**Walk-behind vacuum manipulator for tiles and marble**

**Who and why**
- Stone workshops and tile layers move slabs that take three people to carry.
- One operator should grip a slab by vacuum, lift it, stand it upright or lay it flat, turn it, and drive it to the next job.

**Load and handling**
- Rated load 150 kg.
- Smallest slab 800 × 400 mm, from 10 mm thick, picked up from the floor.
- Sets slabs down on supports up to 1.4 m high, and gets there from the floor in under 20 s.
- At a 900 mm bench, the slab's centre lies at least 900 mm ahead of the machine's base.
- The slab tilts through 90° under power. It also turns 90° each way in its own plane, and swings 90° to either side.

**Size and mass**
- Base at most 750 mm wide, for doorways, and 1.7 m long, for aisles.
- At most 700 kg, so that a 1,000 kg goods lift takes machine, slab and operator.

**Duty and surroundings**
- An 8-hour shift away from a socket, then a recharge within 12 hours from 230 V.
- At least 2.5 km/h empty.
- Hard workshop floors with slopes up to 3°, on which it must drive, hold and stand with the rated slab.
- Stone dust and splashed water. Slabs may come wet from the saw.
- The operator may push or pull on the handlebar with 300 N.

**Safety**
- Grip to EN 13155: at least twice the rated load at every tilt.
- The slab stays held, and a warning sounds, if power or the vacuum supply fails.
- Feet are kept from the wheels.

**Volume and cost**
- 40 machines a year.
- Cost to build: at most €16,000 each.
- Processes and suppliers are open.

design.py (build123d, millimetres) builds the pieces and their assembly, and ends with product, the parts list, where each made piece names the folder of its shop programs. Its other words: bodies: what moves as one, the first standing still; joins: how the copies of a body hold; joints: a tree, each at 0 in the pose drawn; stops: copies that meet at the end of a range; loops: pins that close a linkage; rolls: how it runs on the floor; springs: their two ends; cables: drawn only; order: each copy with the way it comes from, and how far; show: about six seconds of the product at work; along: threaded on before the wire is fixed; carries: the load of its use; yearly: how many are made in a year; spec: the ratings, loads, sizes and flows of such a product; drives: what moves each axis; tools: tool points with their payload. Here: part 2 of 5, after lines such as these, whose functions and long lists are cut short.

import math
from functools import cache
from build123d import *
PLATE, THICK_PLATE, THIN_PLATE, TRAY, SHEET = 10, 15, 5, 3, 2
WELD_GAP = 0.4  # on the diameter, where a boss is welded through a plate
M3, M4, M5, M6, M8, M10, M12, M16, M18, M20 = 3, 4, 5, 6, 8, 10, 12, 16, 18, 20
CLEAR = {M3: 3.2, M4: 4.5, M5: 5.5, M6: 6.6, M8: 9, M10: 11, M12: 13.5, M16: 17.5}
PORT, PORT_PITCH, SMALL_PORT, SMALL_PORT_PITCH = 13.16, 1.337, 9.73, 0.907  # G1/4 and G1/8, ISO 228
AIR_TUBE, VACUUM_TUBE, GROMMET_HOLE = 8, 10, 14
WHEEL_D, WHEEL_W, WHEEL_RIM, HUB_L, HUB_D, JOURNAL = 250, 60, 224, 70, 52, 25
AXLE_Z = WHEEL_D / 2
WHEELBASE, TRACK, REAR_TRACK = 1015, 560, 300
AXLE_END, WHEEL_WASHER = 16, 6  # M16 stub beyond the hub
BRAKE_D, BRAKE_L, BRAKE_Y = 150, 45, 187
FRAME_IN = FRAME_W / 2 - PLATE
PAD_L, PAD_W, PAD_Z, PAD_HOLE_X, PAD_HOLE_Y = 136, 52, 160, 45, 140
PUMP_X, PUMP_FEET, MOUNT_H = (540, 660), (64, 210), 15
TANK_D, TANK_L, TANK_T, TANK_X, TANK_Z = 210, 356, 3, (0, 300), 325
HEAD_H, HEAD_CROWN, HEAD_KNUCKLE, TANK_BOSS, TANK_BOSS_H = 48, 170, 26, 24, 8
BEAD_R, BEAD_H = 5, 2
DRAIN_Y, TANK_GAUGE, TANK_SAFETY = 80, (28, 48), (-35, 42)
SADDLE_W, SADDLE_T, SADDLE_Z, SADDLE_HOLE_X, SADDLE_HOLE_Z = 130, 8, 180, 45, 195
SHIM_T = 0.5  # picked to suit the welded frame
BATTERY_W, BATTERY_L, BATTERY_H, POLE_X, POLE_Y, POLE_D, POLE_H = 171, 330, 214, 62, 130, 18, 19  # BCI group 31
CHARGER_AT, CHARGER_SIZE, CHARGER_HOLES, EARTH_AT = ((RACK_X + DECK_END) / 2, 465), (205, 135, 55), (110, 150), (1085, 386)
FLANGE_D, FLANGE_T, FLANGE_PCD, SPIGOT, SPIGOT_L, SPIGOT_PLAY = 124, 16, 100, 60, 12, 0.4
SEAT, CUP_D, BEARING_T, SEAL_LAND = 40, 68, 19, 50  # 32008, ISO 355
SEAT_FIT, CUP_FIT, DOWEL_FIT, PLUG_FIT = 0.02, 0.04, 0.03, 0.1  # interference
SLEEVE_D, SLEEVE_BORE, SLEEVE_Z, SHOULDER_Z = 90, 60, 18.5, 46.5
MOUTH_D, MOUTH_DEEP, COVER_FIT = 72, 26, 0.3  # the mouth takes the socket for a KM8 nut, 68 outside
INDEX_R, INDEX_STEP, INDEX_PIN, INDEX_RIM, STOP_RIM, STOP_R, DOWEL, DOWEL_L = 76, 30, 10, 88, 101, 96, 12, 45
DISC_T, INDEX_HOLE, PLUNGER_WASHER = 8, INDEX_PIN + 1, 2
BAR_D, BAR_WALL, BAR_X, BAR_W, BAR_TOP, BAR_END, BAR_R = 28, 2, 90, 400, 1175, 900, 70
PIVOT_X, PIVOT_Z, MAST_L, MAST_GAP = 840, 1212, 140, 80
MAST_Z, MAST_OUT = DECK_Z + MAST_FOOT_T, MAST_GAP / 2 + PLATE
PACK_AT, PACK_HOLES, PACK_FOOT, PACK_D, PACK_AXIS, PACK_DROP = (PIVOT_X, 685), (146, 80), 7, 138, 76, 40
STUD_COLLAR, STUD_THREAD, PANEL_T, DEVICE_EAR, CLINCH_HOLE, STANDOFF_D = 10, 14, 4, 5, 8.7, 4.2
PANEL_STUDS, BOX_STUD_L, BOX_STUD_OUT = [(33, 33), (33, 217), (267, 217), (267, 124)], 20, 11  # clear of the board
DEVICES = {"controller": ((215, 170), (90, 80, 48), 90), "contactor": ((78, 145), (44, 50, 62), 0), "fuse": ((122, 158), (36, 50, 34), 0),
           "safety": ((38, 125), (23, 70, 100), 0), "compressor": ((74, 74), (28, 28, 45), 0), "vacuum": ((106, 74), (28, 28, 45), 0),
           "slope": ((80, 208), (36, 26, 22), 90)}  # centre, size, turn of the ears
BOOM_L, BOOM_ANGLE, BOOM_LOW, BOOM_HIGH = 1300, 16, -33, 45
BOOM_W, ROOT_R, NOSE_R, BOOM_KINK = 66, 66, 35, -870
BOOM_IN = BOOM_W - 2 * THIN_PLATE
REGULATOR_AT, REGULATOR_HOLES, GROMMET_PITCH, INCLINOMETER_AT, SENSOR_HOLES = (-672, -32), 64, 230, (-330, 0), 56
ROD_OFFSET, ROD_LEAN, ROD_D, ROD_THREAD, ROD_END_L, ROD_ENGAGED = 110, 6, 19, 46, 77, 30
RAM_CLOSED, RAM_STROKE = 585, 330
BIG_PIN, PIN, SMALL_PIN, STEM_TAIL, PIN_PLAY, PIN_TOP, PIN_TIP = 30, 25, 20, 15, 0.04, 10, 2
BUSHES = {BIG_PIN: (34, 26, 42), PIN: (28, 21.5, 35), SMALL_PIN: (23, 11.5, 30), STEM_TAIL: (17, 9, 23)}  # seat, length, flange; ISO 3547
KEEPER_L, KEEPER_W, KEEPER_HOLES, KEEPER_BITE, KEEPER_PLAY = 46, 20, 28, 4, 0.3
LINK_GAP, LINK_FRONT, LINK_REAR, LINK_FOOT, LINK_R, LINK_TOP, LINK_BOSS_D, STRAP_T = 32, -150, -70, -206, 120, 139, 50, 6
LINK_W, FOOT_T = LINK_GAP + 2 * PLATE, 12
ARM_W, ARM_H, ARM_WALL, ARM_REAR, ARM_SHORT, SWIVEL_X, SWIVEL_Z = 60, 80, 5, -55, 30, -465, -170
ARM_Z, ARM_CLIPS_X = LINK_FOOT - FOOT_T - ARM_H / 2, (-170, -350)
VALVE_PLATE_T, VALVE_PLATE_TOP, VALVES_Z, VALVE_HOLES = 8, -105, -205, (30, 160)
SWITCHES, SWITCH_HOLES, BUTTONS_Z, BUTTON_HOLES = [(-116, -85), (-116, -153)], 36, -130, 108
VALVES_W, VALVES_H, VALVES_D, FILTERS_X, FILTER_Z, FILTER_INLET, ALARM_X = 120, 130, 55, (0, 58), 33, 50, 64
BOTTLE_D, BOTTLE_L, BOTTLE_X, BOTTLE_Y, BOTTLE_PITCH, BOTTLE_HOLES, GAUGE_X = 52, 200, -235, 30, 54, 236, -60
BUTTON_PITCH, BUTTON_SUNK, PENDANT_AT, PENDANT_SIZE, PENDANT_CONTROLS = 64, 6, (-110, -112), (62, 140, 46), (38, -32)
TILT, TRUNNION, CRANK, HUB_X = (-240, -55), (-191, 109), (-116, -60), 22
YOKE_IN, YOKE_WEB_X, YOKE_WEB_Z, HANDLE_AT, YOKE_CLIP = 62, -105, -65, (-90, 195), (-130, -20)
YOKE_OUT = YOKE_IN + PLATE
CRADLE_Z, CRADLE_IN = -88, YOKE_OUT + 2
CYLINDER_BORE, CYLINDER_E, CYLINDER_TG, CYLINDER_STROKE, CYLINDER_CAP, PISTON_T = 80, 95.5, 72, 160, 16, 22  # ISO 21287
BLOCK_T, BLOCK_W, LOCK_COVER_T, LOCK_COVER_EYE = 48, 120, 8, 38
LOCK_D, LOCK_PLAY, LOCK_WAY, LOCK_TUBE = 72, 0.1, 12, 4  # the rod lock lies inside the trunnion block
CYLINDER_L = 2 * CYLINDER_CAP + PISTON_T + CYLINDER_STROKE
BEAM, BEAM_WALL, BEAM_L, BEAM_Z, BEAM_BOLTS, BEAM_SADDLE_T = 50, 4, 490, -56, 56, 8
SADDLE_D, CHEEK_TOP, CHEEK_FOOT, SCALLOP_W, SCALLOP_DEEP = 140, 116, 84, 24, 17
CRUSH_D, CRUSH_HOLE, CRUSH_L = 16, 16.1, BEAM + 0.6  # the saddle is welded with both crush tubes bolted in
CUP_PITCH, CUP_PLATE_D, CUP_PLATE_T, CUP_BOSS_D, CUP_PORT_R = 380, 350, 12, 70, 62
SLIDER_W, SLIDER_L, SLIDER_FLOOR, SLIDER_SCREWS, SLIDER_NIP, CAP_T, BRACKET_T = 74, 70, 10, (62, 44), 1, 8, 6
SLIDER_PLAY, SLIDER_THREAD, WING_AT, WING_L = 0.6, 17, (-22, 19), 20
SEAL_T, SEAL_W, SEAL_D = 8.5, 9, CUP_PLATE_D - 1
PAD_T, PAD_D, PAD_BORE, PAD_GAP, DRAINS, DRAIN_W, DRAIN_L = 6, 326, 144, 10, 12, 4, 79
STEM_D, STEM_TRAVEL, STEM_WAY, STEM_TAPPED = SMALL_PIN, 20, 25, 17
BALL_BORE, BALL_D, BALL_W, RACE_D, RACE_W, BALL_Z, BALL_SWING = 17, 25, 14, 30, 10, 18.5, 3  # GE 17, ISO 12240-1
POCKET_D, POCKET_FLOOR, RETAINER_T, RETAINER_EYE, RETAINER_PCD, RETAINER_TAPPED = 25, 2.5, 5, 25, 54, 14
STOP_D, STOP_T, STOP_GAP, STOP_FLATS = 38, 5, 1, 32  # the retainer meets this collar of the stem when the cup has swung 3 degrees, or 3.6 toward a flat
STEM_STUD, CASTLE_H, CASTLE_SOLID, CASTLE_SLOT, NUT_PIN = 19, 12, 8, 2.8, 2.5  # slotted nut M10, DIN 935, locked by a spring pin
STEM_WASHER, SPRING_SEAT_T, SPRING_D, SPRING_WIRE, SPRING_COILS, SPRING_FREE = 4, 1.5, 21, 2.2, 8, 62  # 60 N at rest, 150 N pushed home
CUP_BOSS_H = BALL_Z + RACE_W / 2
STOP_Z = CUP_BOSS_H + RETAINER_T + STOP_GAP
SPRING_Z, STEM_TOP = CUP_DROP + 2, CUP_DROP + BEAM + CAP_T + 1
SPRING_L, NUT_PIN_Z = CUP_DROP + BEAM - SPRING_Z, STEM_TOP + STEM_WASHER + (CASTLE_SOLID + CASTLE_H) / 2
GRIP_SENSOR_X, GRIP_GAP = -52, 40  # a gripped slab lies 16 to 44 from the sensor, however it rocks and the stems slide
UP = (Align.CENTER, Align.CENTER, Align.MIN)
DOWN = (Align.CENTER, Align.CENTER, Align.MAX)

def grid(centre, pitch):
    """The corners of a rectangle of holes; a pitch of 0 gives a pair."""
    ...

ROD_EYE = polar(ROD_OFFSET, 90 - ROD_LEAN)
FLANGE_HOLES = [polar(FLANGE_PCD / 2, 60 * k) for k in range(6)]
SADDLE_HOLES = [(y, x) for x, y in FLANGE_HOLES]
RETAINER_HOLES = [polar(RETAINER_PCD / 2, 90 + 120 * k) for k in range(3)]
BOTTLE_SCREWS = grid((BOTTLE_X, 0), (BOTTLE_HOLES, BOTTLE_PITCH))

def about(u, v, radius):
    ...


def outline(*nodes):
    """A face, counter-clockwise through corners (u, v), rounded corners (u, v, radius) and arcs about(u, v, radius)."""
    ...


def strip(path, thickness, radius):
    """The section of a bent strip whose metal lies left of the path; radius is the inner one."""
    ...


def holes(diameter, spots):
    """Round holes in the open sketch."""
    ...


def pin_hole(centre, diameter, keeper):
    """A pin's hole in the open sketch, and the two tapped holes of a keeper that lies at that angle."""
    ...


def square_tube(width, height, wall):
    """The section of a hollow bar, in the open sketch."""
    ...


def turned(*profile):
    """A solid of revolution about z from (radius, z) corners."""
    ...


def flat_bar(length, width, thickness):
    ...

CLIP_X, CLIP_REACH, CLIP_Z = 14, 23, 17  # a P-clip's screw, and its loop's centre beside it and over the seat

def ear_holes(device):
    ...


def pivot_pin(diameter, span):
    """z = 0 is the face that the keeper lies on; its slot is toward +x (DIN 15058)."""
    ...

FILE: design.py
def make_boom_pin():
    return pivot_pin(BIG_PIN, 2 * MAST_OUT)


def make_ram_pin():
    return pivot_pin(PIN, 2 * MAST_OUT)


def make_rod_pin():
    return pivot_pin(SMALL_PIN, 2 * MAST_OUT)


def make_knuckle_pin():
    return pivot_pin(PIN, BOOM_W + 2 * PLATE)


def make_eye_pin():
    return pivot_pin(SMALL_PIN, LINK_W)


def make_stub_pin():
    return pivot_pin(SMALL_PIN, 2 * PLATE + 2)


def make_keeper():
    with BuildPart() as keeper:
        with BuildSketch():
            add(outline((0, -KEEPER_L / 2, 3), (KEEPER_W, -KEEPER_L / 2, 8), (KEEPER_W, KEEPER_L / 2, 8), (0, KEEPER_L / 2, 3)))
            holes(CLEAR[M6], grid((KEEPER_W / 2, 0), (0, KEEPER_HOLES)))
        extrude(amount=THIN_PLATE)
    return keeper.part


# ---------------------------------------------------------------- Front link

def make_link_plate():
    with BuildPart() as plate:
        with BuildSketch(Plane.XZ):
            add(outline((LINK_FRONT, LINK_FOOT), (LINK_REAR, LINK_FOOT), (LINK_REAR, -48, 30), about(0, 0, 38), about(*ROD_EYE, LINK_TOP - ROD_EYE[1]), (LINK_FRONT, LINK_TOP, LINK_R)))
            holes(LINK_BOSS_D + WELD_GAP, [(0, 0)])
            pin_hole(ROD_EYE, SMALL_PIN, 180)
            with Locations((-72, 42)):  # window
                SlotOverall(88, 28, rotation=58, mode=Mode.SUBTRACT)
            holes(M6, [spot for centre in SWITCHES for spot in grid(centre, (SWITCH_HOLES, 0))])
        extrude(amount=PLATE / 2, both=True)
    return plate.part


def make_link_front_strap():
    with BuildPart() as strap:
        with BuildSketch(Plane.XZ):
            add(strip([(LINK_FRONT + LINK_R + 10, LINK_TOP), (LINK_FRONT, LINK_TOP), (LINK_FRONT, LINK_FOOT)], STRAP_T, LINK_R - STRAP_T))
        extrude(amount=LINK_GAP / 2, both=True)
        with Locations(Plane.YZ.offset(LINK_FRONT)), Locations(*grid((0, BUTTONS_Z), (0, BUTTON_HOLES))):
            Cylinder(M6 / 2, STRAP_T, align=UP, mode=Mode.SUBTRACT)
    return strap.part


REAR_STRAP_L = 130


def make_link_rear_strap():
    return flat_bar(REAR_STRAP_L, LINK_GAP, STRAP_T)


def make_link_foot():
    with BuildPart() as foot:
        with BuildSketch():
            RectangleRounded(LINK_REAR - LINK_FRONT + 24, LINK_W + 22, 8)
        extrude(amount=FOOT_T)
    return foot.part


def make_arm():
    with BuildPart() as arm:
        with BuildSketch(Plane.YZ.offset(ARM_REAR)):
            square_tube(ARM_W, ARM_H, ARM_WALL)
        extrude(amount=SWIVEL_X - ARM_REAR + ARM_SHORT)
        with Locations((SWIVEL_X, 0, 0)):  # coped to the swivel sleeve
            Cylinder((SLEEVE_D + WELD_GAP) / 2, ARM_H, mode=Mode.SUBTRACT)
        with Locations(*[(x, CLIP_X, -ARM_H / 2) for x in ARM_CLIPS_X]):
            Cylinder(M5 / 2, ARM_WALL, align=UP, mode=Mode.SUBTRACT)
        with Locations(*[(x, ARM_W / 2, z) for x, z in BOTTLE_SCREWS]):
            Cylinder(M5 / 2, 2 * ARM_WALL, rotation=(90, 0, 0), mode=Mode.SUBTRACT)
    return arm.part


def make_valve_plate():
    low = ARM_Z - ARM_H / 2 - 12
    with BuildPart() as plate:
        with BuildSketch(Plane.YZ):
            with Locations((0, (low + VALVE_PLATE_TOP) / 2)):
                RectangleRounded(ARM_W, VALVE_PLATE_TOP - low, 6)
            holes(M6, grid((0, VALVES_Z), VALVE_HOLES))
        extrude(amount=VALVE_PLATE_T)
    return plate.part


# ---------------------------------------------------------------- Head

def make_yoke_cheek():
    with BuildPart() as cheek:
        with BuildSketch(Plane.XZ):
            add(outline(about(*TILT, 34), (YOKE_WEB_X, YOKE_WEB_Z - 10, 15), (YOKE_WEB_X, 0, 4), (35, 0), (35, 38, 15), (-140, 50, 40), about(TRUNNION[0], TRUNNION[1] + 20, 32), (TILT[0] + 8, 20, 100)))
            holes(BUSHES[SMALL_PIN][0], [TILT])
            pin_hole(TRUNNION, SMALL_PIN, 270)
            holes(M5, [YOKE_CLIP])
        extrude(amount=PLATE / 2, both=True)
    return cheek.part


def make_yoke_top():
    front = YOKE_WEB_X - PLATE
    with BuildPart() as top:
        with BuildSketch():
            add(outline((front, -YOKE_IN), (48, -YOKE_IN, 20), about(INDEX_R, 0, 28), (48, YOKE_IN, 20), (front, YOKE_IN)))
            holes(SPIGOT, [(0, 0)])
            holes(CLEAR[M10], FLANGE_HOLES)
            holes(M20, [(INDEX_R, 0)])
            holes(DOWEL - DOWEL_FIT, [(-STOP_R, 0)])
        extrude(amount=THICK_PLATE)
    return top.part


def make_yoke_web():
    return flat_bar(-YOKE_WEB_Z, 2 * YOKE_IN, PLATE)


def make_handle_arm():
    x, y = HANDLE_AT
    with BuildPart() as arm:
        with BuildSketch():
            add(outline((x - 25, YOKE_OUT), (x + 25, YOKE_OUT), about(x, y, 17)))
            holes(M10, [HANDLE_AT])
        extrude(amount=PLATE / 2, both=True)
    return arm.part


def make_trunnion_block():
    """It houses the rod lock, between the cylinder's face and the cover."""
    with BuildPart() as block:
        with BuildSketch():
            Rectangle(CYLINDER_E, BLOCK_W)
            holes(LOCK_D, [(0, 0)])
            holes(CLEAR[M10], grid((0, 0), (CYLINDER_TG, CYLINDER_TG)))
        extrude(amount=BLOCK_T / 2, both=True)
        Cylinder(BUSHES[SMALL_PIN][0] / 2, BLOCK_W, rotation=(90, 0, 0), mode=Mode.SUBTRACT)
        Cylinder(LOCK_WAY / 2, CYLINDER_E / 2, rotation=(0, -90, 0), align=UP, mode=Mode.SUBTRACT)  # way for the lock's air
    return block.part


def make_lock_cover():
    """It takes the lock's thrust; the rod's nut passes into its eye."""
    with BuildPart() as cover:
        with BuildSketch():
            RectangleRounded(CYLINDER_E + 4, BLOCK_W, 3)
            holes(LOCK_COVER_EYE, [(0, 0)])
            holes(CLEAR[M10], grid((0, 0), (CYLINDER_TG, CYLINDER_TG)))
        extrude(amount=LOCK_COVER_T)
    return cover.part


def make_cradle_plate():
    """About the axis of the frontal rotation."""
    half, nose = CRADLE_IN + PLATE + 6, CRANK[0] - HUB_X - 30
    with BuildPart() as plate:
        with BuildSketch():
            add(outline((nose, -36, 10), (-HUB_X - 55, -half, 15), (55 - HUB_X, -half, 15), about(INDEX_R, 0, 28), (55 - HUB_X, half, 15), (-HUB_X - 55, half, 15), (nose, 36, 10)))
            holes(SLEEVE_D + WELD_GAP, [(0, 0)])
            holes(M20, [(INDEX_R, 0)])
            holes(DOWEL - DOWEL_FIT, [(-STOP_R, 0)])
        extrude(amount=-THICK_PLATE)
    return plate.part


def make_cradle_lug():
    with BuildPart() as lug:
        with BuildSketch(Plane.XZ):
            add(outline((-45, CRADLE_Z), (45, CRADLE_Z), about(0, 0, 28)))
            pin_hole((0, 0), SMALL_PIN, 270)
        extrude(amount=PLATE / 2, both=True)
    return lug.part


def make_crank_lug():
    with BuildPart() as lug:
        with BuildSketch(Plane.XZ):
            add(outline((CRANK[0] - 24, CRADLE_Z), (CRANK[0] + 46, CRADLE_Z), (CRANK[0] + 34, CRANK[1] + 26, 14), about(*CRANK, 24)))
            pin_hole(CRANK, SMALL_PIN, 0)
        extrude(amount=PLATE / 2, both=True)
    return lug.part


def make_saddle_plate():
    with BuildPart() as plate:
        with BuildSketch():
            Circle(SADDLE_D / 2)
            holes(SPIGOT, [(0, 0)])
            holes(CLEAR[M10], SADDLE_HOLES)
        extrude(amount=PLATE)
    return plate.part


def make_saddle_cheek():
    """Only its three lands are welded, by 5 mm fillets: the outer two all round, the middle one outside. The scallops keep the beads clear of the flange screws."""
    top, low = -DISC_T - PLATE, BEAM_Z - 20
    with BuildPart() as cheek:
        with BuildSketch(Plane.YZ):
            add(outline((-CHEEK_FOOT / 2, low, 12), (CHEEK_FOOT / 2, low, 12), (CHEEK_TOP / 2, top), (-CHEEK_TOP / 2, top)))
            with Locations(*grid((0, top), (2 * FLANGE_HOLES[1][0], 0))):
                RectangleRounded(SCALLOP_W, 2 * SCALLOP_DEEP, 6, mode=Mode.SUBTRACT)
            holes(CLEAR[M10], grid((0, BEAM_Z), (BEAM_BOLTS, 0)))
        extrude(amount=BEAM_SADDLE_T / 2, both=True)
    return cheek.part


SENSOR_SCREWS = grid((0, 0), (0, 20))  # a key reaches them between the cups


def make_cup_beam():
    with BuildPart() as beam:
        with BuildSketch(Plane.XZ):
            square_tube(BEAM, BEAM, BEAM_WALL)
        extrude(amount=BEAM_L / 2, both=True)
        with Locations(*grid((0, 0), (0, BEAM_BOLTS))):
            Cylinder(CRUSH_HOLE / 2, BEAM, rotation=(0, 90, 0), mode=Mode.SUBTRACT)
        with Locations(*[(x, y, -BEAM / 2) for x, y in SENSOR_SCREWS]):
            Cylinder(M4 / 2, BEAM_WALL, align=UP, mode=Mode.SUBTRACT)
        with Locations(*grid((0, 0), (0, CUP_PITCH))):  # the stems and their springs pass through
            Cylinder(STEM_WAY / 2, BEAM, mode=Mode.SUBTRACT)
    return beam.part


def make_crush_tube():
    bore, r, end = CLEAR[M10] / 2, CRUSH_D / 2, CRUSH_L / 2
    return turned((bore, -end), (r - 0.5, -end), (r, 0.5 - end), (r, end - 0.5), (r - 0.5, end), (bore, end))


def make_cup_slider():
    """z = 0 is the floor of its slot; its cap nips the beam."""
    top = BEAM - SLIDER_NIP
    with BuildPart() as slider:
        with Locations((0, 0, -SLIDER_FLOOR)):
            Box(SLIDER_W, SLIDER_L, SLIDER_FLOOR + top, align=UP)
        Box(BEAM + SLIDER_PLAY, SLIDER_L, BEAM, align=UP, mode=Mode.SUBTRACT)
        Cylinder(BUSHES[STEM_D][0] / 2, SLIDER_FLOOR, align=DOWN, mode=Mode.SUBTRACT)
        with Locations(*[(x, y, top) for x, y in grid((0, 0), SLIDER_SCREWS)]):
            Hole(M6 / 2, SLIDER_THREAD)
        with Locations((0, *WING_AT)):  # a wing screw takes up its side play on the beam
            Cylinder(M8 / 2, SLIDER_W / 2, rotation=(0, -90, 0), align=UP, mode=Mode.SUBTRACT)
    return slider.part


def make_slider_cap():
    with BuildPart() as cap:
        with BuildSketch():
            RectangleRounded(SLIDER_W + 8, SLIDER_L, 3)
            holes(CLEAR[M6], grid((0, 0), SLIDER_SCREWS))
            holes(BUSHES[STEM_TAIL][0], [(0, 0)])
        extrude(amount=CAP_T)
    return cap.part


def make_cup_stem():
    """From below: the ball's seat, the collar with its spanner flats, the two journals with the spring's shoulder between them, and the stud for the slotted nut.
    The screw in its foot can't back out: the floor of the cup's pocket lies just under its head."""
    foot, shoulder, step, tip = BALL_Z - BALL_W / 2 + 0.3, BALL_Z + BALL_W / 2, SPRING_Z - SPRING_SEAT_T, STEM_TOP + STEM_STUD
    pilot, r, collar, tail = ((d - PIN_PLAY) / 2 for d in (BALL_BORE, STEM_D, STOP_D + PIN_PLAY, STEM_TAIL))
    with BuildPart() as stem:
        add(turned((0, foot), (pilot - 0.5, foot), (pilot, foot + 0.5), (pilot, shoulder), (r, shoulder), (r, STOP_Z), (collar, STOP_Z), (collar, STOP_Z + STOP_T - 0.5), (collar - 0.5, STOP_Z + STOP_T),
                   (r, STOP_Z + STOP_T), (r, step - 0.5), (r - 0.5, step), (tail, step), (tail, STEM_TOP - 0.5), (tail - 0.5, STEM_TOP),
                   (M10 / 2, STEM_TOP), (M10 / 2, tip - 1), (M10 / 2 - 1, tip), (0, tip)))
        with Locations(Plane.YX.offset(-foot)):
            Hole(M8 / 2, STEM_TAPPED)
        with Locations((0, 0, STOP_Z)), GridLocations(0, STOP_FLATS + STOP_D, 1, 2):
            Box(STOP_D, STOP_D, STOP_T, align=UP, mode=Mode.SUBTRACT)
        with Locations((0, 0, NUT_PIN_Z)):
            Cylinder(NUT_PIN / 2, M10, rotation=(90, 0, 0), mode=Mode.SUBTRACT)
    return stem.part


def make_stem_spring():
    return ring(SPRING_D - 2 * SPRING_WIRE, SPRING_D, 0, SPRING_L)


def make_ball_retainer():
    with BuildPart() as retainer:
        with BuildSketch():
            Circle(CUP_BOSS_D / 2 - 1)
            holes(RETAINER_EYE, [(0, 0)])
            holes(CLEAR[M5], RETAINER_HOLES)
        extrude(amount=RETAINER_T)
    return retainer.part


def make_cup_plate():
    """The pocket for the ball joint is blind, so that it needs no seal."""
    r, boss, race = CUP_PLATE_D / 2, CUP_BOSS_D / 2, BALL_Z - RACE_W / 2
    with BuildPart() as plate:
        add(turned((0, 0), (r - 0.5, 0), (r, 0.5), (r, 6), (78, CUP_PLATE_T), (boss + 8, CUP_PLATE_T), (boss, CUP_BOSS_H - 0.1), (RACE_D / 2, CUP_BOSS_H - 0.1),
                   (RACE_D / 2, race), (POCKET_D / 2, race), (POCKET_D / 2, POCKET_FLOOR), (0, POCKET_FLOOR)))
        with Locations(*[(x, y, CUP_BOSS_H) for x, y in RETAINER_HOLES]):
            Hole(M5 / 2, RETAINER_TAPPED)
        with Locations((0, -CUP_PORT_R)):
            Cylinder(PORT / 2, CUP_PLATE_T, align=UP, mode=Mode.SUBTRACT)
    return plate.part


def make_cup_seal():  # closed-cell foam, squeezed by 30% when the slab meets the pad
    with BuildPart() as seal:
        with BuildSketch():
            Circle(SEAL_D / 2)
            Circle(SEAL_D / 2 - SEAL_W, mode=Mode.SUBTRACT)
        extrude(amount=-SEAL_T)
    return seal.part


def make_cup_pad():  # the slab bears on it; the slots drain wet stone, and the gap lets the vacuum out to the seal
    with BuildPart() as pad:
        with BuildSketch():
            Circle(PAD_D / 2)
            Circle(PAD_BORE / 2, mode=Mode.SUBTRACT)
            for edge, start in ((PAD_D, 0), (PAD_BORE, 180 / DRAINS)):
                with PolarLocations(edge / 2, DRAINS, start):
                    SlotOverall(2 * DRAIN_L, DRAIN_W, mode=Mode.SUBTRACT)
            Rectangle(PAD_GAP, CUP_PLATE_D, align=(Align.CENTER, Align.MAX), mode=Mode.SUBTRACT)
        extrude(amount=-PAD_T)
    return pad.part


def make_sensor_bracket():
    with BuildPart() as bracket:
        with BuildSketch():
            add(outline((16, -26, 8), (16, 26, 8), (-16, 26, 20), about(GRIP_SENSOR_X, 0, 19), (-16, -26, 20)))
            holes(CLEAR[M4], SENSOR_SCREWS)
            holes(M18, [(GRIP_SENSOR_X, 0)])
        extrude(amount=-BRACKET_T)
    return bracket.part


# ---------------------------------------------------------------- Bought: fasteners and bearings

ACROSS_FLATS = {M6: 10, M8: 13, M10: 16, M12: 18, M16: 24, M20: 30}


def hexagon(across_flats):
    RegularPolygon(across_flats / 2, 6, major_radius=False)


def shank(d, length):
    return turned((0, -length), (d / 2 - 0.1 * min(d, 6), -length), (d / 2, 0.1 * min(d, 6) - length), (d / 2, 0), (0, 0))


@cache
def cap_screw(d, length):  # ISO 4762
    head, key = {M3: (5.5, 2.5), M4: (7, 3), M6: (10, 5), M8: (13, 6), M10: (16, 8)}[d]
    with BuildPart() as screw:
        add(shank(d, length))
        add(turned((0, 0), (head / 2, 0), (head / 2, 0.9 * d), (head / 2 - 0.09 * d, d), (0, d)))
        with BuildSketch(Plane.XY.offset(d)):
            hexagon(key)
        extrude(amount=-0.55 * d, mode=Mode.SUBTRACT)
    return screw.part


@cache
def button_screw(d=M6, length=12):  # ISO 7380
    r, head, key = {M5: (4.75, 2.75, 3), M6: (5.25, 3.3, 4), M8: (7, 4.4, 5)}[d]
    with BuildPart() as screw:
        add(shank(d, length))
        add(turned((0, 0), (r, 0), (r, 0.15 * head), (0.9 * r, 0.4 * head), (0.68 * r, 0.75 * head), (0.44 * r, head), (0, head)))
        with BuildSketch(Plane.XY.offset(head)):
            hexagon(key)
        extrude(amount=-0.6 * head, mode=Mode.SUBTRACT)
    return screw.part


@cache
def hex_bolt(d, length):  # ISO 4017
    with BuildPart() as bolt:
        with BuildSketch():
            hexagon(ACROSS_FLATS[d])
        extrude(amount=0.63 * d)
        add(shank(d, length))
    return bolt.part


@cache
def nut(d, height, across_flats=None):
    with BuildPart() as piece:
        with BuildSketch():
            hexagon(across_flats or ACROSS_FLATS[d])
            Circle(d / 2, mode=Mode.SUBTRACT)
        extrude(amount=height)
    return piece.part


def ring(bore, outside, low, high):
    return turned((bore / 2, low), (outside / 2, low), (outside / 2, high), (bore / 2, high))


def make_nyloc_nut():  # ISO 7040 M10
    with BuildPart() as piece:
        add(nut(M10, 8.4))
        add(turned((M10 / 2, 8.4), (7.5, 8.4), (6.4, 11.4), (M10 / 2, 11.4)))
    return piece.part


@cache
def flange_nut(d):  # DIN 6923
    flange, rim = {M6: (14.2, 1.1), M8: (17.9, 1.2)}[d]
    with BuildPart() as piece:
        add(nut(d, d))
        add(turned((d / 2, 0), (flange / 2, 0), (flange / 2, rim), (d / 2, 2.5 * rim)))
    return piece.part


def make_slotted_nut():  # DIN 935
    with BuildPart() as piece:
        add(nut(M10, CASTLE_H))
        with Locations((0, 0, CASTLE_SOLID)), PolarLocations(0, 3, angular_range=180):
            Box(CASTLE_SLOT, 2 * M10, CASTLE_H, align=UP, mode=Mode.SUBTRACT)
    return piece.part


def make_spring_pin():  # ISO 8752, as pressed in
    with BuildPart() as pin:
        Cylinder(NUT_PIN / 2, ACROSS_FLATS[M10], align=DOWN)
        chamfer(pin.edges().filter_by(GeomType.CIRCLE), 0.25)
        Cylinder(NUT_PIN / 2 - 0.5, ACROSS_FLATS[M10], align=DOWN, mode=Mode.SUBTRACT)
        Box(0.3, NUT_PIN, ACROSS_FLATS[M10], align=(Align.CENTER, Align.MAX, Align.MAX), mode=Mode.SUBTRACT)
    return pin.part


def make_wing_screw():
    with BuildPart() as screw:
        add(shank(M8, WING_L))
        Cone(8, 6.25, 10, align=UP)
        with BuildSketch(Plane.XZ):
            add(outline((-5, 2), (5, 2), about(13, 13.5, 6.5), (0, 9), about(-13, 13.5, 6.5)))
        extrude(amount=2.2, both=True)
    return screw.part


def make_box_stud():  # ISO 4026
    with BuildPart() as stud:
        add(shank(M8, BOX_STUD_L))
        with BuildSketch():
            hexagon(4)
        extrude(amount=-5, mode=Mode.SUBTRACT)
    return stud.part


def make_panel_stud():
    r, top = M6 / 2, STUD_COLLAR + STUD_THREAD
    return turned((0, 0), (5, 0), (5, STUD_COLLAR), (r, STUD_COLLAR), (r, top - 0.6), (r - 0.6, top), (0, top))


def make_dowel():  # ISO 8734
    r = DOWEL / 2
    return turned((0, 0), (r - 1, 0), (r, 1), (r, DOWEL_L - 1), (r - 1, DOWEL_L), (0, DOWEL_L))


def make_clinch_nut():
    return turned((3, -0.9), (4.35, -0.9), (4.35, 0), (5.5, 0), (5.5, 4), (3, 4))


def bush(pin):
    seat, length, flange = BUSHES[pin]
    wall = (seat - pin) / 2
    return turned((pin / 2, wall - length), (seat / 2 - 0.3, wall - length), (seat / 2, wall + 0.8 - length), (seat / 2, 0), (flange / 2, 0), (flange / 2, wall), (pin / 2 + 1, wall), (pin / 2, wall - 1))


def make_bearing_cup():
    return turned((28.2, 0), (33, 0), (CUP_D / 2, 1), (CUP_D / 2, 14.5), (31.8, 14.5))


def make_bearing_cone():
    with BuildPart() as cone:
        add(turned((SEAT / 2, 0), (23.2, 0), (23.2, 2.2), (22.6, 2.5), (25.3, 16.6), (27.2, 16.6), (27.2, BEARING_T), (21, BEARING_T), (SEAT / 2, BEARING_T - 1)))
        with PolarLocations(26.95, 22), Locations(Pos(0, 0, 9) * Rot(0, 12.4, 0)):
            Cone(3.2, 3.5, 12.9)
    return cone.part


def shaft_seal(land, outside):
    r, lip = outside / 2, land / 2
    return turned((lip + 1, 0), (r, 0), (r, 7.5), (r - 0.5, 8), (r - 2, 8), (r - 2, 2), (lip + 3, 2), (lip + 3, 6), (lip, 6), (lip, 4.5))


def make_lock_nut():  # KM8, ISO 2982
    with BuildPart() as piece:
        add(turned((SEAT / 2, 0), (25, 0), (29, 2), (29, 11), (SEAT / 2, 11)))
        with PolarLocations(29, 4):
            Box(5, 6, 11, align=UP, mode=Mode.SUBTRACT)
    return piece.part


def make_cap_ring():
    with BuildPart() as seal:
        Torus(MOUTH_D / 2 - 1, 1)
    return seal.part


def make_end_cover():
    r = (MOUTH_D + COVER_FIT) / 2  # oversize of a rubber-covered case, ISO 6194
    return turned((0, -1.2), (r - 1.2, -1.2), (r - 1.2, -6), (r, -6), (r, 0), (0, 0))


def make_rod_end():
    """The ball's centre is the origin, its bore lies along y, and the shank points down."""
    with BuildPart() as eye:
        Cylinder(23, 18, rotation=(90, 0, 0))
        add(turned((0, -ROD_END_L), (13.75, -ROD_END_L), (13.75, -34), (8.5, -20), (0, -20)))
        with Locations((0, 0, -ROD_END_L)):
            add(nut(M20, 10))
            Cylinder(M20 / 2, 33, align=UP, mode=Mode.SUBTRACT)
        Sphere(17.5, mode=Mode.SUBTRACT)
    return eye.part


def make_rod_end_ball():
    with BuildPart() as ball:
        Sphere(17.47, rotation=(90, 0, 0))
        Cylinder(12.5, LINK_GAP - 1, rotation=(90, 0, 0))
        Box(40, LINK_GAP - 1, 40, mode=Mode.INTERSECT)
        Cylinder(SMALL_PIN / 2, 40, rotation=(90, 0, 0), mode=Mode.SUBTRACT)
    return ball.part


def make_ball_race():
    with BuildPart() as race:
        Cylinder(RACE_D / 2, RACE_W)
        Sphere(BALL_D / 2, mode=Mode.SUBTRACT)
    return race.part


def make_ball():
    with BuildPart() as ball:
        Sphere(BALL_D / 2 - 0.03)
        Box(RACE_D, RACE_D, BALL_W, mode=Mode.INTERSECT)
        Cylinder(BALL_BORE / 2, BALL_W, mode=Mode.SUBTRACT)
    return ball.part


def make_plunger_body():
    with BuildPart() as body:
        add(turned((5.02, -33), (M20 / 2, -33), (M20 / 2, 0), (5.02, 0), (5.02, -12), (7.1, -12), (7.1, -25), (5.02, -25)))
        add(nut(10.04, 10, 22))
    return body.part


def make_plunger_pin():
    r = INDEX_PIN / 2 - 0.02
    return turned((0, -43), (r - 0.5, -43), (r, -42.5), (r, -25), (7, -25), (7, -22), (r, -22), (r, 10.3), (9.5, 10.3), (9.5, 28), (16.5, 34), (16.5, 39), (12, 42.3), (0, 42.3))


def make_handle():
    with BuildPart() as handle:
        with BuildSketch(Plane.XZ):
            add(outline((0, 0), (12, 0), (13.5, 92, 5), (0, 92)))
        revolve(axis=Axis.Z)
        add(shank(M10, PLATE))
    return handle.part


def tube_plug(size, wall, head):
    with BuildPart() as plug:
        with BuildSketch():
            RectangleRounded(size, size, 1.5 * wall)
        extrude(amount=head)
        chamfer(plug.edges().group_by(Axis.Z)[-1], head / 3)
        with BuildSketch():
            RectangleRounded(size - 2 * wall + PLUG_FIT, size - 2 * wall + PLUG_FIT, 0.5 * wall + PLUG_FIT)
            Rectangle(size - 2 * wall - 5, size - 2 * wall - 5, mode=Mode.SUBTRACT)
        extrude(amount=-12)
    return plug.part


def make_bar_plug():
    r, ribs = BAR_D / 2, (BAR_D + PLUG_FIT) / 2 - BAR_WALL
    return turned((0, 0), (ribs - 2, 0), (ribs - 2, -12), (ribs, -12), (ribs, 0), (r, 0), (r, 2.5), (r - 2, 4), (0, 4))


def make_grommet():
    bore, r, flange = AIR_TUBE / 2 + 0.5, GROMMET_HOLE / 2, GROMMET_HOLE / 2 + 2
    return turned((bore, -THIN_PLATE - 2), (r - 0.5, -THIN_PLATE - 2), (r + 0.7, -THIN_PLATE), (r, -THIN_PLATE), (r, 0), (flange, 0), (flange, 2), (bore, 2))


def make_p_clip():
    """Its screw is the origin; the lines run along y."""
    with BuildPart() as clip:
        with BuildSketch(Plane.XZ):
            with Locations((-CLIP_REACH, CLIP_Z)):
                Circle(CLIP_Z - 1)
            Polygon((-CLIP_REACH, 0), (7.5, 0), (7.5, 2), (-9, 2), (-13, 6), (-CLIP_REACH, 6), align=None)
            holes(26, [(-CLIP_REACH, CLIP_Z)])
        extrude(amount=6, both=True)
        Cylinder(5.3 / 2, 2, align=UP, mode=Mode.SUBTRACT)
    return clip.part


# ---------------------------------------------------------------- Bought: wheels and drives

def wheel_centre(bore, hub):
    """z runs outward from the hub's inner face."""
    rim, middle, edge = WHEEL_RIM / 2, HUB_L / 2, (HUB_L - WHEEL_W) / 2
    with BuildPart() as centre:
        add(turned((bore / 2, 0), (hub / 2, 0), (hub / 2 + 1, middle - 4), (rim - 8, middle - 4), (rim - 6, edge), (rim, edge), (rim, HUB_L - edge), (rim - 6, HUB_L - edge),
                   (rim - 8, middle + 4), (hub / 2 + 1, middle + 4), (hub / 2, HUB_L), (bore / 2, HUB_L)))
        with PolarLocations(68, 6):
            Cylinder(17, HUB_L, align=UP, mode=Mode.SUBTRACT)
    return centre.part


def make_drive_wheel():
    with BuildPart() as wheel:
        add(wheel_centre(JOURNAL, HUB_D))
        Box(JOURNAL / 2 + 3.3, 8, HUB_L, align=(Align.MIN, Align.CENTER, Align.MIN), mode=Mode.SUBTRACT)  # keyway, DIN 6885
    return wheel.part


def make_tread():
    edge = (HUB_L - WHEEL_W) / 2
    with BuildPart() as tread:
        with BuildSketch(Plane.XZ):
            add(outline((WHEEL_RIM / 2, edge), (WHEEL_D / 2, edge, 5), (WHEEL_D / 2, HUB_L - edge, 5), (WHEEL_RIM / 2, HUB_L - edge)))
        revolve(axis=Axis.Z)
    return tread.part


def make_wheel_bearings():
    bore, r = JOURNAL / 2, HUB_D / 2 - 0.02
    return turned((bore, 0), (17, 0), (17, 1), (r, 1), (r, 15), (16, 15), (16, HUB_L - 15), (r, HUB_L - 15), (r, HUB_L - 1), (17, HUB_L - 1), (17, HUB_L), (bore, HUB_L))


def make_rear_wheel():
    with BuildPart() as wheel:
        add(wheel_centre(HUB_D, HUB_D + 12))
        add(ring(36, HUB_D + 2, 15.05, HUB_L - 15.05))
    return wheel.part


def make_key():  # DIN 6885 A 8 x 7 x 50
    with BuildPart() as key:
        with BuildSketch(Plane.YZ.offset(JOURNAL / 2 - 4)):
            with Locations((0, HUB_L / 2)):
                SlotOverall(50, 8, rotation=90)
        extrude(amount=7)
    return key.part


def make_half_shaft():
    r = JOURNAL / 2 - 0.01
    with BuildPart() as shaft:
        add(turned((0, -130), (20, -130), (20, -120), (16, -120), (16, 0), (r, 0), (r, HUB_L - 1), (M16 / 2, HUB_L - 1), (M16 / 2, HUB_L + AXLE_END), (0, HUB_L + AXLE_END)))
        add(make_key(), mode=Mode.SUBTRACT)
    return shaft.part


MOTOR_X = 125


def make_transaxle():
    """About the middle of the axle; the gear case holds the differential, and each end a brake on its half shaft."""
    end, pad = (TRACK - HUB_L) / 2, PAD_Z - AXLE_Z
    with BuildPart() as case:
        Cylinder(25, 2 * end - 4, rotation=(90, 0, 0))
        with BuildSketch(Plane.XZ.offset(30)):
            add(outline(about(0, 0, 72), about(MOTOR_X, 0, 56)))
        extrude(amount=60)
        with Locations((0, -30, 0)):
            Cone(68, 36, 75, rotation=(-90, 0, 0), align=UP)
        with Locations(Plane.XZ.offset(BRAKE_Y), Plane.ZX.offset(BRAKE_Y)):
            add(turned((0, 0), (BRAKE_D / 2 - 4, 0), (BRAKE_D / 2, 4), (BRAKE_D / 2, BRAKE_L - 4), (BRAKE_D / 2 - 4, BRAKE_L), (0, BRAKE_L)))
        with Locations(*grid((0, 0), (0, 2 * PAD_HOLE_Y))):
            Box(PAD_L - 12, 40, pad, align=UP)
        with Locations(*[(x, y, pad) for x, y in grid((0, 0), (2 * PAD_HOLE_X, 2 * PAD_HOLE_Y))]):
            Hole(M12 / 2, 22)
        with Locations(Plane.XZ.offset(end), Plane.ZX.offset(end)):
            add(turned((0, -130.1), (20.1, -130.1), (20.1, -119.9), (16.03, -119.9), (16.03, 0), (0, 0)), mode=Mode.SUBTRACT)
    return case.part


def make_traction_motor():
    return turned((0, 0), (54, 0), (54, 112), (46, 112), (46, 138), (42, 142), (0, 142))


def make_lift_barrel():
    """From the pin in the boom's lug toward +x; the lowering valve sits on top, with its override knob and the load sensor."""
    with BuildPart() as barrel:
        Cylinder(22.5, BOOM_IN - 2, rotation=(90, 0, 0))
        with Locations(Plane.YZ):
            add(turned((0, 10), (20, 10), (20, 70), (30, 80), (30, 500), (33, 500), (33, 525), (0, 525)))
        with Locations((300, 0, 24)):
            Box(130, 60, 50, align=UP)
        with Locations((300, 0, 52)):
            Cylinder(15, 190, rotation=(0, 90, 0))
        with Locations((330, -30, 52)):  # override knob
            Cylinder(11, 16, rotation=(90, 0, 0), align=UP)
        with Locations((335, 30, 58)):  # load sensor
            Cylinder(10, 34, rotation=(-90, 0, 0), align=UP)
        with Locations((450, 0, 40)):  # pipe to the rod side
            Cylinder(6, 90, rotation=(0, 90, 0))
        with Locations((488, 0, 24)):
            Cylinder(11, 26, align=UP)
        with Locations(Plane.YZ):
            add(turned((0, 95), (25, 95), (25, 135 + RAM_STROKE), (15.03, 135 + RAM_STROKE), (15.03, 525), (0, 525)), mode=Mode.SUBTRACT)
        Cylinder(PIN / 2, BOOM_IN, rotation=(90, 0, 0), mode=Mode.SUBTRACT)
    return barrel.part


def make_lift_ram():
    """About its pin in the mast; the piston lies toward -x."""
    with BuildPart() as ram:
        Cylinder(22.5, MAST_GAP - 2, rotation=(90, 0, 0))
        with Locations(Plane.YZ):
            add(turned((0, 95 - RAM_CLOSED), (24.97, 95 - RAM_CLOSED), (24.97, 135 - RAM_CLOSED), (15, 135 - RAM_CLOSED), (15, 0), (0, 0)))
        Cylinder(PIN / 2, MAST_GAP, rotation=(90, 0, 0), mode=Mode.SUBTRACT)
    return ram.part

CYLINDER_PORTS, CYLINDER_WH, CYLINDER_AM, CYLINDER_PORT_DEEP = (-CYLINDER_CAP / 2, CYLINDER_CAP / 2 - CYLINDER_L), 52, 40, 8

SLOT_PITCH = 24


def sensor_slot():
    """The section of a T-slot and of what lies in it; the cylinder's face is at x = 0."""
    return outline((-4, -3), (-1, -3), (-1, -2), (2, -2), (2, 2), (-1, 2), (-1, 3), (-4, 3))


def make_tilt_cylinder():
    """The front face is z = 0, the rod points up, and the ports face +x."""
    with BuildPart() as body:
        with BuildSketch():
            RectangleRounded(CYLINDER_E - 5, CYLINDER_E - 5, 16)
            with PolarLocations((CYLINDER_E - 5) / 2, 4), GridLocations(0, SLOT_PITCH, 1, 2):
                add(sensor_slot(), mode=Mode.SUBTRACT)
        extrude(amount=-CYLINDER_L)
        with BuildSketch(Plane.XY, Plane.XY.offset(CYLINDER_CAP - CYLINDER_L)):
            RectangleRounded(CYLINDER_E, CYLINDER_E, 9)
        extrude(amount=-CYLINDER_CAP)
        bore, gland = CYLINDER_BORE / 2, M20 / 2 + 0.03
        add(turned((0, CYLINDER_CAP - CYLINDER_L), (bore, CYLINDER_CAP - CYLINDER_L), (bore, -CYLINDER_CAP), (gland, -CYLINDER_CAP), (gland, 0), (0, 0)), mode=Mode.SUBTRACT)
        with Locations(Plane.XY, Plane.YX.offset(CYLINDER_L)), Locations(*grid((0, 0), (CYLINDER_TG, CYLINDER_TG))):
            Hole(M10 / 2, 16)
        with Locations(Plane.YZ.offset(CYLINDER_E / 2)), Locations(*[(0, z) for z in CYLINDER_PORTS]):
            Hole(SMALL_PORT / 2, CYLINDER_PORT_DEEP)
    return body.part


def make_tilt_rod():
    piston, r, tip = CYLINDER_CAP - CYLINDER_L, CYLINDER_BORE / 2 - 0.03, CYLINDER_WH + CYLINDER_AM
    return turned((0, piston), (r, piston), (r, piston + PISTON_T), (M20 / 2, piston + PISTON_T), (M20 / 2, tip), (0, tip))


LOCK_R, LOCK_PORT_DEEP = (LOCK_D - LOCK_PLAY) / 2, 9
LOCK_STEM = CYLINDER_E / 2 - LOCK_R + 0.5


def make_rod_lock():
    """Springs close its collet on the rod; air at the port in its side opens it."""
    half = (BLOCK_T - LOCK_PLAY) / 2
    with BuildPart() as lock:
        add(ring(M20 + 0.06, 2 * LOCK_R, -half, half))
        chamfer(lock.edges().filter_by(GeomType.CIRCLE), 0.8)
        with Locations(Plane.ZY.offset(LOCK_R)):
            Hole(SMALL_PORT / 2, LOCK_PORT_DEEP)
    return lock.part


def make_tilt_transmitter():  # it fills a sensor slot from cap to cap
    with BuildPart() as transmitter:
        with BuildSketch():
            add(sensor_slot())
        extrude(amount=CYLINDER_L / 2 - CYLINDER_CAP, both=True)
    return transmitter.part


def make_power_pack():
    """On its bracket, with +y away from the mast."""
    with BuildPart() as block:
        with BuildSketch(Plane.ZX):
            RectangleRounded(PACK_HOLES[1] + 22, PACK_HOLES[0] + 22, 6)
            holes(CLEAR[M8], grid((0, 0), PACK_HOLES[::-1]))
        extrude(amount=PACK_FOOT)
        with Locations((50, 80, 0)):  # speed controller and terminals
            Box(60, 70, 46, align=(Align.MIN, Align.CENTER, Align.CENTER))
        with Locations((0, 0, -PACK_DROP)):
            Box(120, PACK_D, 50, align=(Align.CENTER, Align.MIN, Align.CENTER))
            with Locations((0, PACK_AXIS, 0)):  # motor above, tank below
                add(turned((0, 25), (56, 25), (56, 165), (48, 185), (0, 185)))
                add(turned((0, -235), (54, -235), (62, -227), (62, -25), (0, -25)))
    return block.part


def pump(motor_d, head_h):
    """A motor along y on a foot plate, with the pump head standing on its far end."""
    with BuildPart() as unit:
        with BuildSketch():
            RectangleRounded(PUMP_FEET[0] + 20, PUMP_FEET[1] + 20, 8)
            holes(CLEAR[M6], grid((0, 0), PUMP_FEET))
        extrude(amount=THIN_PLATE)
        with Locations((0, 0, motor_d / 2 + 3)):
            Cylinder(motor_d / 2, 184, rotation=(90, 0, 0))
        with Locations((4, 56, 5)):
            Box(58, 62, head_h - 5, align=UP)
        with Locations(*[(4, 56, head_h - 3 - 9 * k) for k in range(4)]):  # cooling fins
            Box(70, 74, 4)
    return unit.part


# ---------------------------------------------------------------- Bought: air, vacuum and electrics

def elbow(thread, tube, outlets=1, stem=0):
    """A push-in elbow; its tubes go in from +x."""
    with BuildPart() as fitting:
        with BuildSketch():
            hexagon(thread + 3)
        extrude(amount=5.5)
        Cylinder(thread / 2, 7 + stem, align=DOWN)
        Cylinder(9, 7.5 + 18 * outlets, align=UP)
        with Locations(*[(0, 0, 16.5 + 18 * k) for k in range(outlets)]):
            Cylinder(8.5, 27, rotation=(0, 90, 0), align=UP)
            Cylinder(tube / 2, 27, rotation=(0, 90, 0), align=UP, mode=Mode.SUBTRACT)
        with Locations((0, 0, -7 - stem)):
            Cylinder(3.5, 6 + stem + 18 * outlets, align=UP, mode=Mode.SUBTRACT)
    return fitting.part


def make_straight_fitting():
    with BuildPart() as fitting:
        with BuildSketch():
            hexagon(PORT + 3)
        extrude(amount=6)
        add(turned((0, -7), (PORT / 2, -7), (PORT / 2, 0), (7, 0), (7, 20), (0, 20)))
        add(turned((0, -7), (3, -7), (3, 4), (AIR_TUBE / 2, 4), (AIR_TUBE / 2, 20), (0, 20)), mode=Mode.SUBTRACT)
    return fitting.part


TANK_END = TANK_L / 2 + HEAD_H + TANK_BOSS_H
VESSEL_PORTS = [((0, side * TANK_END, 0), (0, -side, 0), PORT, PORT_PITCH) for side in (-1, 1)] + [((0, DRAIN_Y, -TANK_D / 2 - TANK_BOSS_H), (0, 0, 1), PORT, PORT_PITCH)]  # mouth, way in, thread
RECEIVER_PORTS = VESSEL_PORTS + [((x, TANK_END, z), (0, -1, 0), d, pitch) for (x, z), d, pitch in ((TANK_GAUGE, SMALL_PORT, SMALL_PORT_PITCH), (TANK_SAFETY, PORT, PORT_PITCH))]
SADDLE_Y, BOSS_DEEP = FRAME_IN - SHIM_T - SADDLE_T / 2, 14


def vessel(ports):
    """A shell with dished ends on two saddles, about its centre; its axis lies along y."""
    def skin(inset):
        r, end = TANK_D / 2 - inset, TANK_L / 2 + HEAD_H - inset
        half = [(52, -end, HEAD_CROWN - inset), (r, 24 - end, HEAD_KNUCKLE - inset)]
        return outline((0, -end), *half, *[(u, -v, radius) for u, v, radius in half[::-1]], (0, end))

    with BuildPart() as tank:
        with BuildSketch():
            add(skin(0))
            with Locations(*grid((TANK_D / 2 + BEAD_H - BEAD_R, 0), (0, TANK_L))):  # the girth welds
                Circle(BEAD_R)
        revolve(axis=Axis.Y)
        with BuildSketch(Plane.XZ.offset(SADDLE_Y), Plane.XZ.offset(-SADDLE_Y)):
            add(outline((-SADDLE_W / 2, SADDLE_Z - TANK_Z, 6), (SADDLE_W / 2, SADDLE_Z - TANK_Z, 6), (SADDLE_W / 2, -80), (-SADDLE_W / 2, -80)))
            holes(M8, grid((0, SADDLE_HOLE_Z - TANK_Z), (2 * SADDLE_HOLE_X, 0)))
        extrude(amount=SADDLE_T / 2, both=True)
        for mouth, way, d, _ in ports:
            with Locations(Plane(mouth, z_dir=way)):
                Cylinder(TANK_BOSS / 2 + 2, 2 * BOSS_DEEP, align=UP)
                Cylinder(d / 2, 2 * BOSS_DEEP, align=UP, mode=Mode.SUBTRACT)
        with BuildSketch():
            add(skin(TANK_T))
        revolve(axis=Axis.Y, mode=Mode.SUBTRACT)
    return tank.part


def make_drain_cock():
    with BuildPart() as cock:
        add(turned((0, -8), (PORT / 2, -8), (PORT / 2, 0), (5, 0), (5, 14), (9, 14), (9, 22), (3, 22), (3, 28), (0, 28)))
        with BuildSketch():
            hexagon(17)
        extrude(amount=8)
    return cock.part


def make_safety_valve():
    with BuildPart() as valve:
        add(turned((0, -8), (PORT / 2, -8), (PORT / 2, 0), (8, 0), (8, 32), (3, 32), (3, 36), (7, 36), (7, 42), (0, 42)))
        with BuildSketch():
            hexagon(17)
        extrude(amount=8)
    return valve.part


@cache
def make_gauge():
    """A back-entry gauge 40, EN 837-1."""
    with BuildPart() as gauge:
        Box(14, 14, 8, align=UP)
        add(turned((0, -8), (SMALL_PORT / 2, -8), (SMALL_PORT / 2, 8), (18.5, 8), (18.5, 28), (19.5, 28), (19.5, 34), (17, 34), (17, 30), (0, 30)))
        with Locations((0, 0, 30)):
            with PolarLocations(14, 11, -45, 270, endpoint=True):
                Box(3, 0.6, 1, mode=Mode.SUBTRACT)
            Box(1.2, 12, 1.5, align=(Align.CENTER, Align.MIN, Align.MIN))
    return gauge.part


def make_screw_plug():
    with BuildPart() as plug:
        add(turned((0, -8), (PORT / 2, -8), (PORT / 2, 0), (9, 0), (9, 3), (0, 3)))
        with BuildSketch(Plane.XY.offset(3)):
            hexagon(6)
        extrude(amount=-5, mode=Mode.SUBTRACT)
    return plug.part


def make_ball_valve():
    with BuildPart() as valve:
        with BuildSketch():
            hexagon(21)
        extrude(amount=42)
        Cylinder(PORT / 2, 9, align=DOWN)
        with Locations((0, 0, 24)):
            Cylinder(5, 26, rotation=(-90, 0, 0), align=UP)
        with Locations((32, 27, 24)):  # lever, shut
            Box(88, 8, 16)
    return valve.part


def make_rubber_mount():
    return turned((0, -8), (3, -8), (3, 0), (10, 0), (10, MOUNT_H), (3, MOUNT_H), (3, MOUNT_H - 8), (0, MOUNT_H - 8))


def eared_box(size, spots, screw, ear):
    """A unit on a foot that reaches out to its screws."""
    reach = [2 * (max(abs(spot[k]) for spot in spots) + screw + 1) for k in (0, 1)]
    with BuildPart() as unit:
        with BuildSketch():
            RectangleRounded(size[0], size[1], 3)
        extrude(amount=size[2])
        chamfer(unit.edges().group_by(Axis.Z)[-1], 1.5)
        with BuildSketch():
            RectangleRounded(*reach, 2)
            holes(CLEAR[screw], spots)
        extrude(amount=ear)
    return unit.part


def device(name):
    (u, v), size, _ = DEVICES[name]
    return eared_box(size, [(x - u, y - v) for x, y in ear_holes(name)], M4, DEVICE_EAR)


def make_charger():
    with BuildPart() as charger:
        add(eared_box(CHARGER_SIZE, grid((0, 0), CHARGER_HOLES), M6, THIN_PLATE))
        with Locations((0, 0, CHARGER_SIZE[2])), GridLocations(14, 0, 13, 1):  # cooling ribs
            Box(6, CHARGER_SIZE[1], 6, align=DOWN, mode=Mode.SUBTRACT)
        with Locations((CHARGER_SIZE[0] / 2, 0, 26)):  # mains inlet, IEC 60320 C14
            Box(2 * 17, 24.5, 16.5, mode=Mode.SUBTRACT)
    return charger.part


def make_battery():
    with BuildPart() as battery:
        with BuildSketch():
            RectangleRounded(BATTERY_W, BATTERY_L, 6)
        extrude(amount=BATTERY_H)
        fillet(battery.edges().group_by(Axis.Z)[-1], 3)
        with Locations(*[(x, y, BATTERY_H) for x, y in grid((-POLE_X, 0), (0, 2 * POLE_Y))]):
            Cylinder(POLE_D / 2, POLE_H, align=UP)
    return battery.part


def pole_clamp(length):
    """A terminal clamp in its insulating cover; the cable leaves toward -x."""
    with BuildPart() as clamp:
        with BuildSketch():
            add(outline(about(0, 0, 14), (-length, 10, 3), (-length, -10, 3)))
        extrude(amount=POLE_H + 2)
        Cylinder(POLE_D / 2, POLE_H, align=UP, mode=Mode.SUBTRACT)
    return clamp.part


VALVES_X = (VALVES_W - ARM_W) / 2
VALVE_PORTS = [((x, -VALVES_H / 2, FILTER_Z), (0, 1, 0)) for x in FILTERS_X] + [((ALARM_X, VALVES_H / 2, FILTER_Z), (0, -1, 0))]  # mouth and way in: two filters and the alarm


def make_valve_block():
    """Its foot lies on the valve plate; it reaches out to the far side, where the lines leave."""
    with BuildPart() as block:
        add(eared_box((ARM_W, VALVES_H, VALVES_D), grid((0, 0), VALVE_HOLES), M6, THIN_PLATE))
        with BuildSketch(), Locations((VALVES_X, 0)):
            RectangleRounded(VALVES_W, VALVES_H, 3)
        extrude(amount=VALVES_D)
        with Locations((VALVES_X, 16, VALVES_D)), GridLocations(ARM_W, 32, 2, 3):  # solenoids
            Box(44, 28, 22, align=UP)
        with Locations(*[Plane(mouth, z_dir=way) for mouth, way in VALVE_PORTS]):
            Cylinder(PORT / 2, 10, align=UP, mode=Mode.SUBTRACT)
    return block.part


def make_vacuum_filter():
    """The cup's tube goes in from +x; the air leaves through the stud."""
    with BuildPart() as bowl:
        with BuildSketch(Plane.XZ):
            add(outline((3.5, -8), (PORT / 2, -8), (PORT / 2, 0), (11, 0), (11, 38), (23, 38), (23, 62), (20, 64), (19, 100, 12), (6, 100), (6, 108), (0, 108), (0, 96), (16, 96, 9), (17, 42), (3.5, 42)))
        revolve(axis=Axis.Z)
        with Locations((18, 0, FILTER_INLET)):
            Cylinder(8.5, 13, rotation=(0, 90, 0), align=UP)
        with Locations((0, 0, FILTER_INLET)):
            Cylinder(VACUUM_TUBE / 2, 31, rotation=(0, 90, 0), align=UP, mode=Mode.SUBTRACT)
    return bowl.part


def make_reserve_bottle():
    """It lies along x on one long foot; its tube goes in from +x, and its gauge stands on top."""
    r, end, top = BOTTLE_D / 2, BOTTLE_L / 2, BOTTLE_Y + BOTTLE_D / 2 + 4
    with BuildPart() as bottle:
        with BuildSketch():
            RectangleRounded(BOTTLE_HOLES + 14, 16, 3)
            holes(CLEAR[M5], grid((0, 0), (BOTTLE_HOLES, 0)))
        extrude(amount=THIN_PLATE)
        with Locations(Pos(0, 0, BOTTLE_Y) * Rot(0, 90, 0)):
            add(turned((0, -end), (r - 6, -end), (r, 6 - end), (r, end - 6), (r - 6, end), (7, end), (7, end + 8), (0, end + 8)))
        with Locations((GAUGE_X, 0, top)):
            Cylinder(9, 12, align=DOWN)
        with Locations(Pos(0, 0, BOTTLE_Y) * Rot(0, 90, 0)):
            add(turned((0, 2 - end), (r - 7, 2 - end), (r - 1.5, 7 - end), (r - 1.5, end - 7), (r - 7, end - 2), (3, end - 2), (3, end + 8), (0, end + 8)), mode=Mode.SUBTRACT)
        with Locations((GAUGE_X, 0, top)):
            Hole(SMALL_PORT / 2, 12)
    return bottle.part


def make_alarm():
    with BuildPart() as alarm:
        with BuildSketch(Plane.XZ):
            add(outline((0, -8), (PORT / 2, -8), (PORT / 2, 0), (11, 0), (11, 8), (24, 8), (24, 50), (21, 50), (21, 78, 12), (0, 78)))
        revolve(axis=Axis.Z)
        with Locations((0, 0, 36)), PolarLocations(24, 12):  # sound slots
            Box(4, 3, 16, mode=Mode.SUBTRACT)
    return alarm.part


def make_release_station():
    """Each button is sunk in a well of its own, and a wall stands between the two."""
    with BuildPart() as station:
        add(eared_box((30, 92, 24), grid((0, 0), (0, BUTTON_HOLES)), M6, 6))
        with Locations((0, 0, 24)):
            Box(27, 6, 22, align=UP)
            with GridLocations(0, BUTTON_PITCH, 1, 2):
                add(ring(20, 25, 0, 4 + BUTTON_SUNK))
    return station.part


def make_vacuum_switch():
    with BuildPart() as switch:
        with BuildSketch():
            RectangleRounded(54, 50, 5)
        extrude(amount=40)
        fillet(switch.edges().group_by(Axis.Z)[-1], 2)
        with Locations(Plane.XY.offset(40)):
            Box(20, 30, 2, mode=Mode.SUBTRACT)  # display
            with Locations(*grid((0, 0), (SWITCH_HOLES, 0))):
                CounterBoreHole(CLEAR[M6] / 2, 6, 40 - THIN_PLATE)
    return switch.part


REGULATOR_BODY = Pos(0, 0, 28) * Rot(0, 0, BOOM_ANGLE)
REGULATOR_PORTS = [REGULATOR_BODY * Location(Plane((side * 22, 2, 0), z_dir=(side, 0, 0))) for side in (1, -1)]  # in, out

DIAL, DIAL_D, DIAL_T = Pos(-22, -33, 28), 22, 3
BOWL, BOWL_THREAD, BOWL_NECK = Plane.XZ.offset(55).location, 30, 8


def make_regulator():
    """Its foot lies along the boom; the body stands upright, with a port at each side."""
    with BuildPart() as unit:
        with BuildSketch():
            RectangleRounded(REGULATOR_HOLES + 16, 26, 5)
            holes(CLEAR[M5], grid((0, 0), (REGULATOR_HOLES, 0)))
        extrude(amount=7)
        with Locations(REGULATOR_BODY):
            with Locations((0, -20)):
                Box(44, 70, 44)
            Cylinder(11, 80, rotation=(-90, 0, 0), align=UP)
            with Locations(DIAL):  # the gauge's case
                Box(36, 42, 49, align=DOWN)
                Hole(DIAL_D / 2, DIAL_T)
            with Locations(BOWL):
                Hole(BOWL_THREAD / 2, BOWL_NECK + 2)
        with Locations(*REGULATOR_PORTS):
            Hole(PORT / 2, 10)
    return unit.part


def make_regulator_dial():
    with BuildPart() as dial:
        Cylinder(DIAL_D / 2, DIAL_T, align=DOWN)
        with PolarLocations(DIAL_D / 2 - 2.5, 9, -45, 270, endpoint=True):
            Box(2.5, 0.6, 1, mode=Mode.SUBTRACT)
        Box(1, DIAL_D / 2 - 4, 0.6, align=(Align.CENTER, Align.MIN, Align.MIN))
    return dial.part
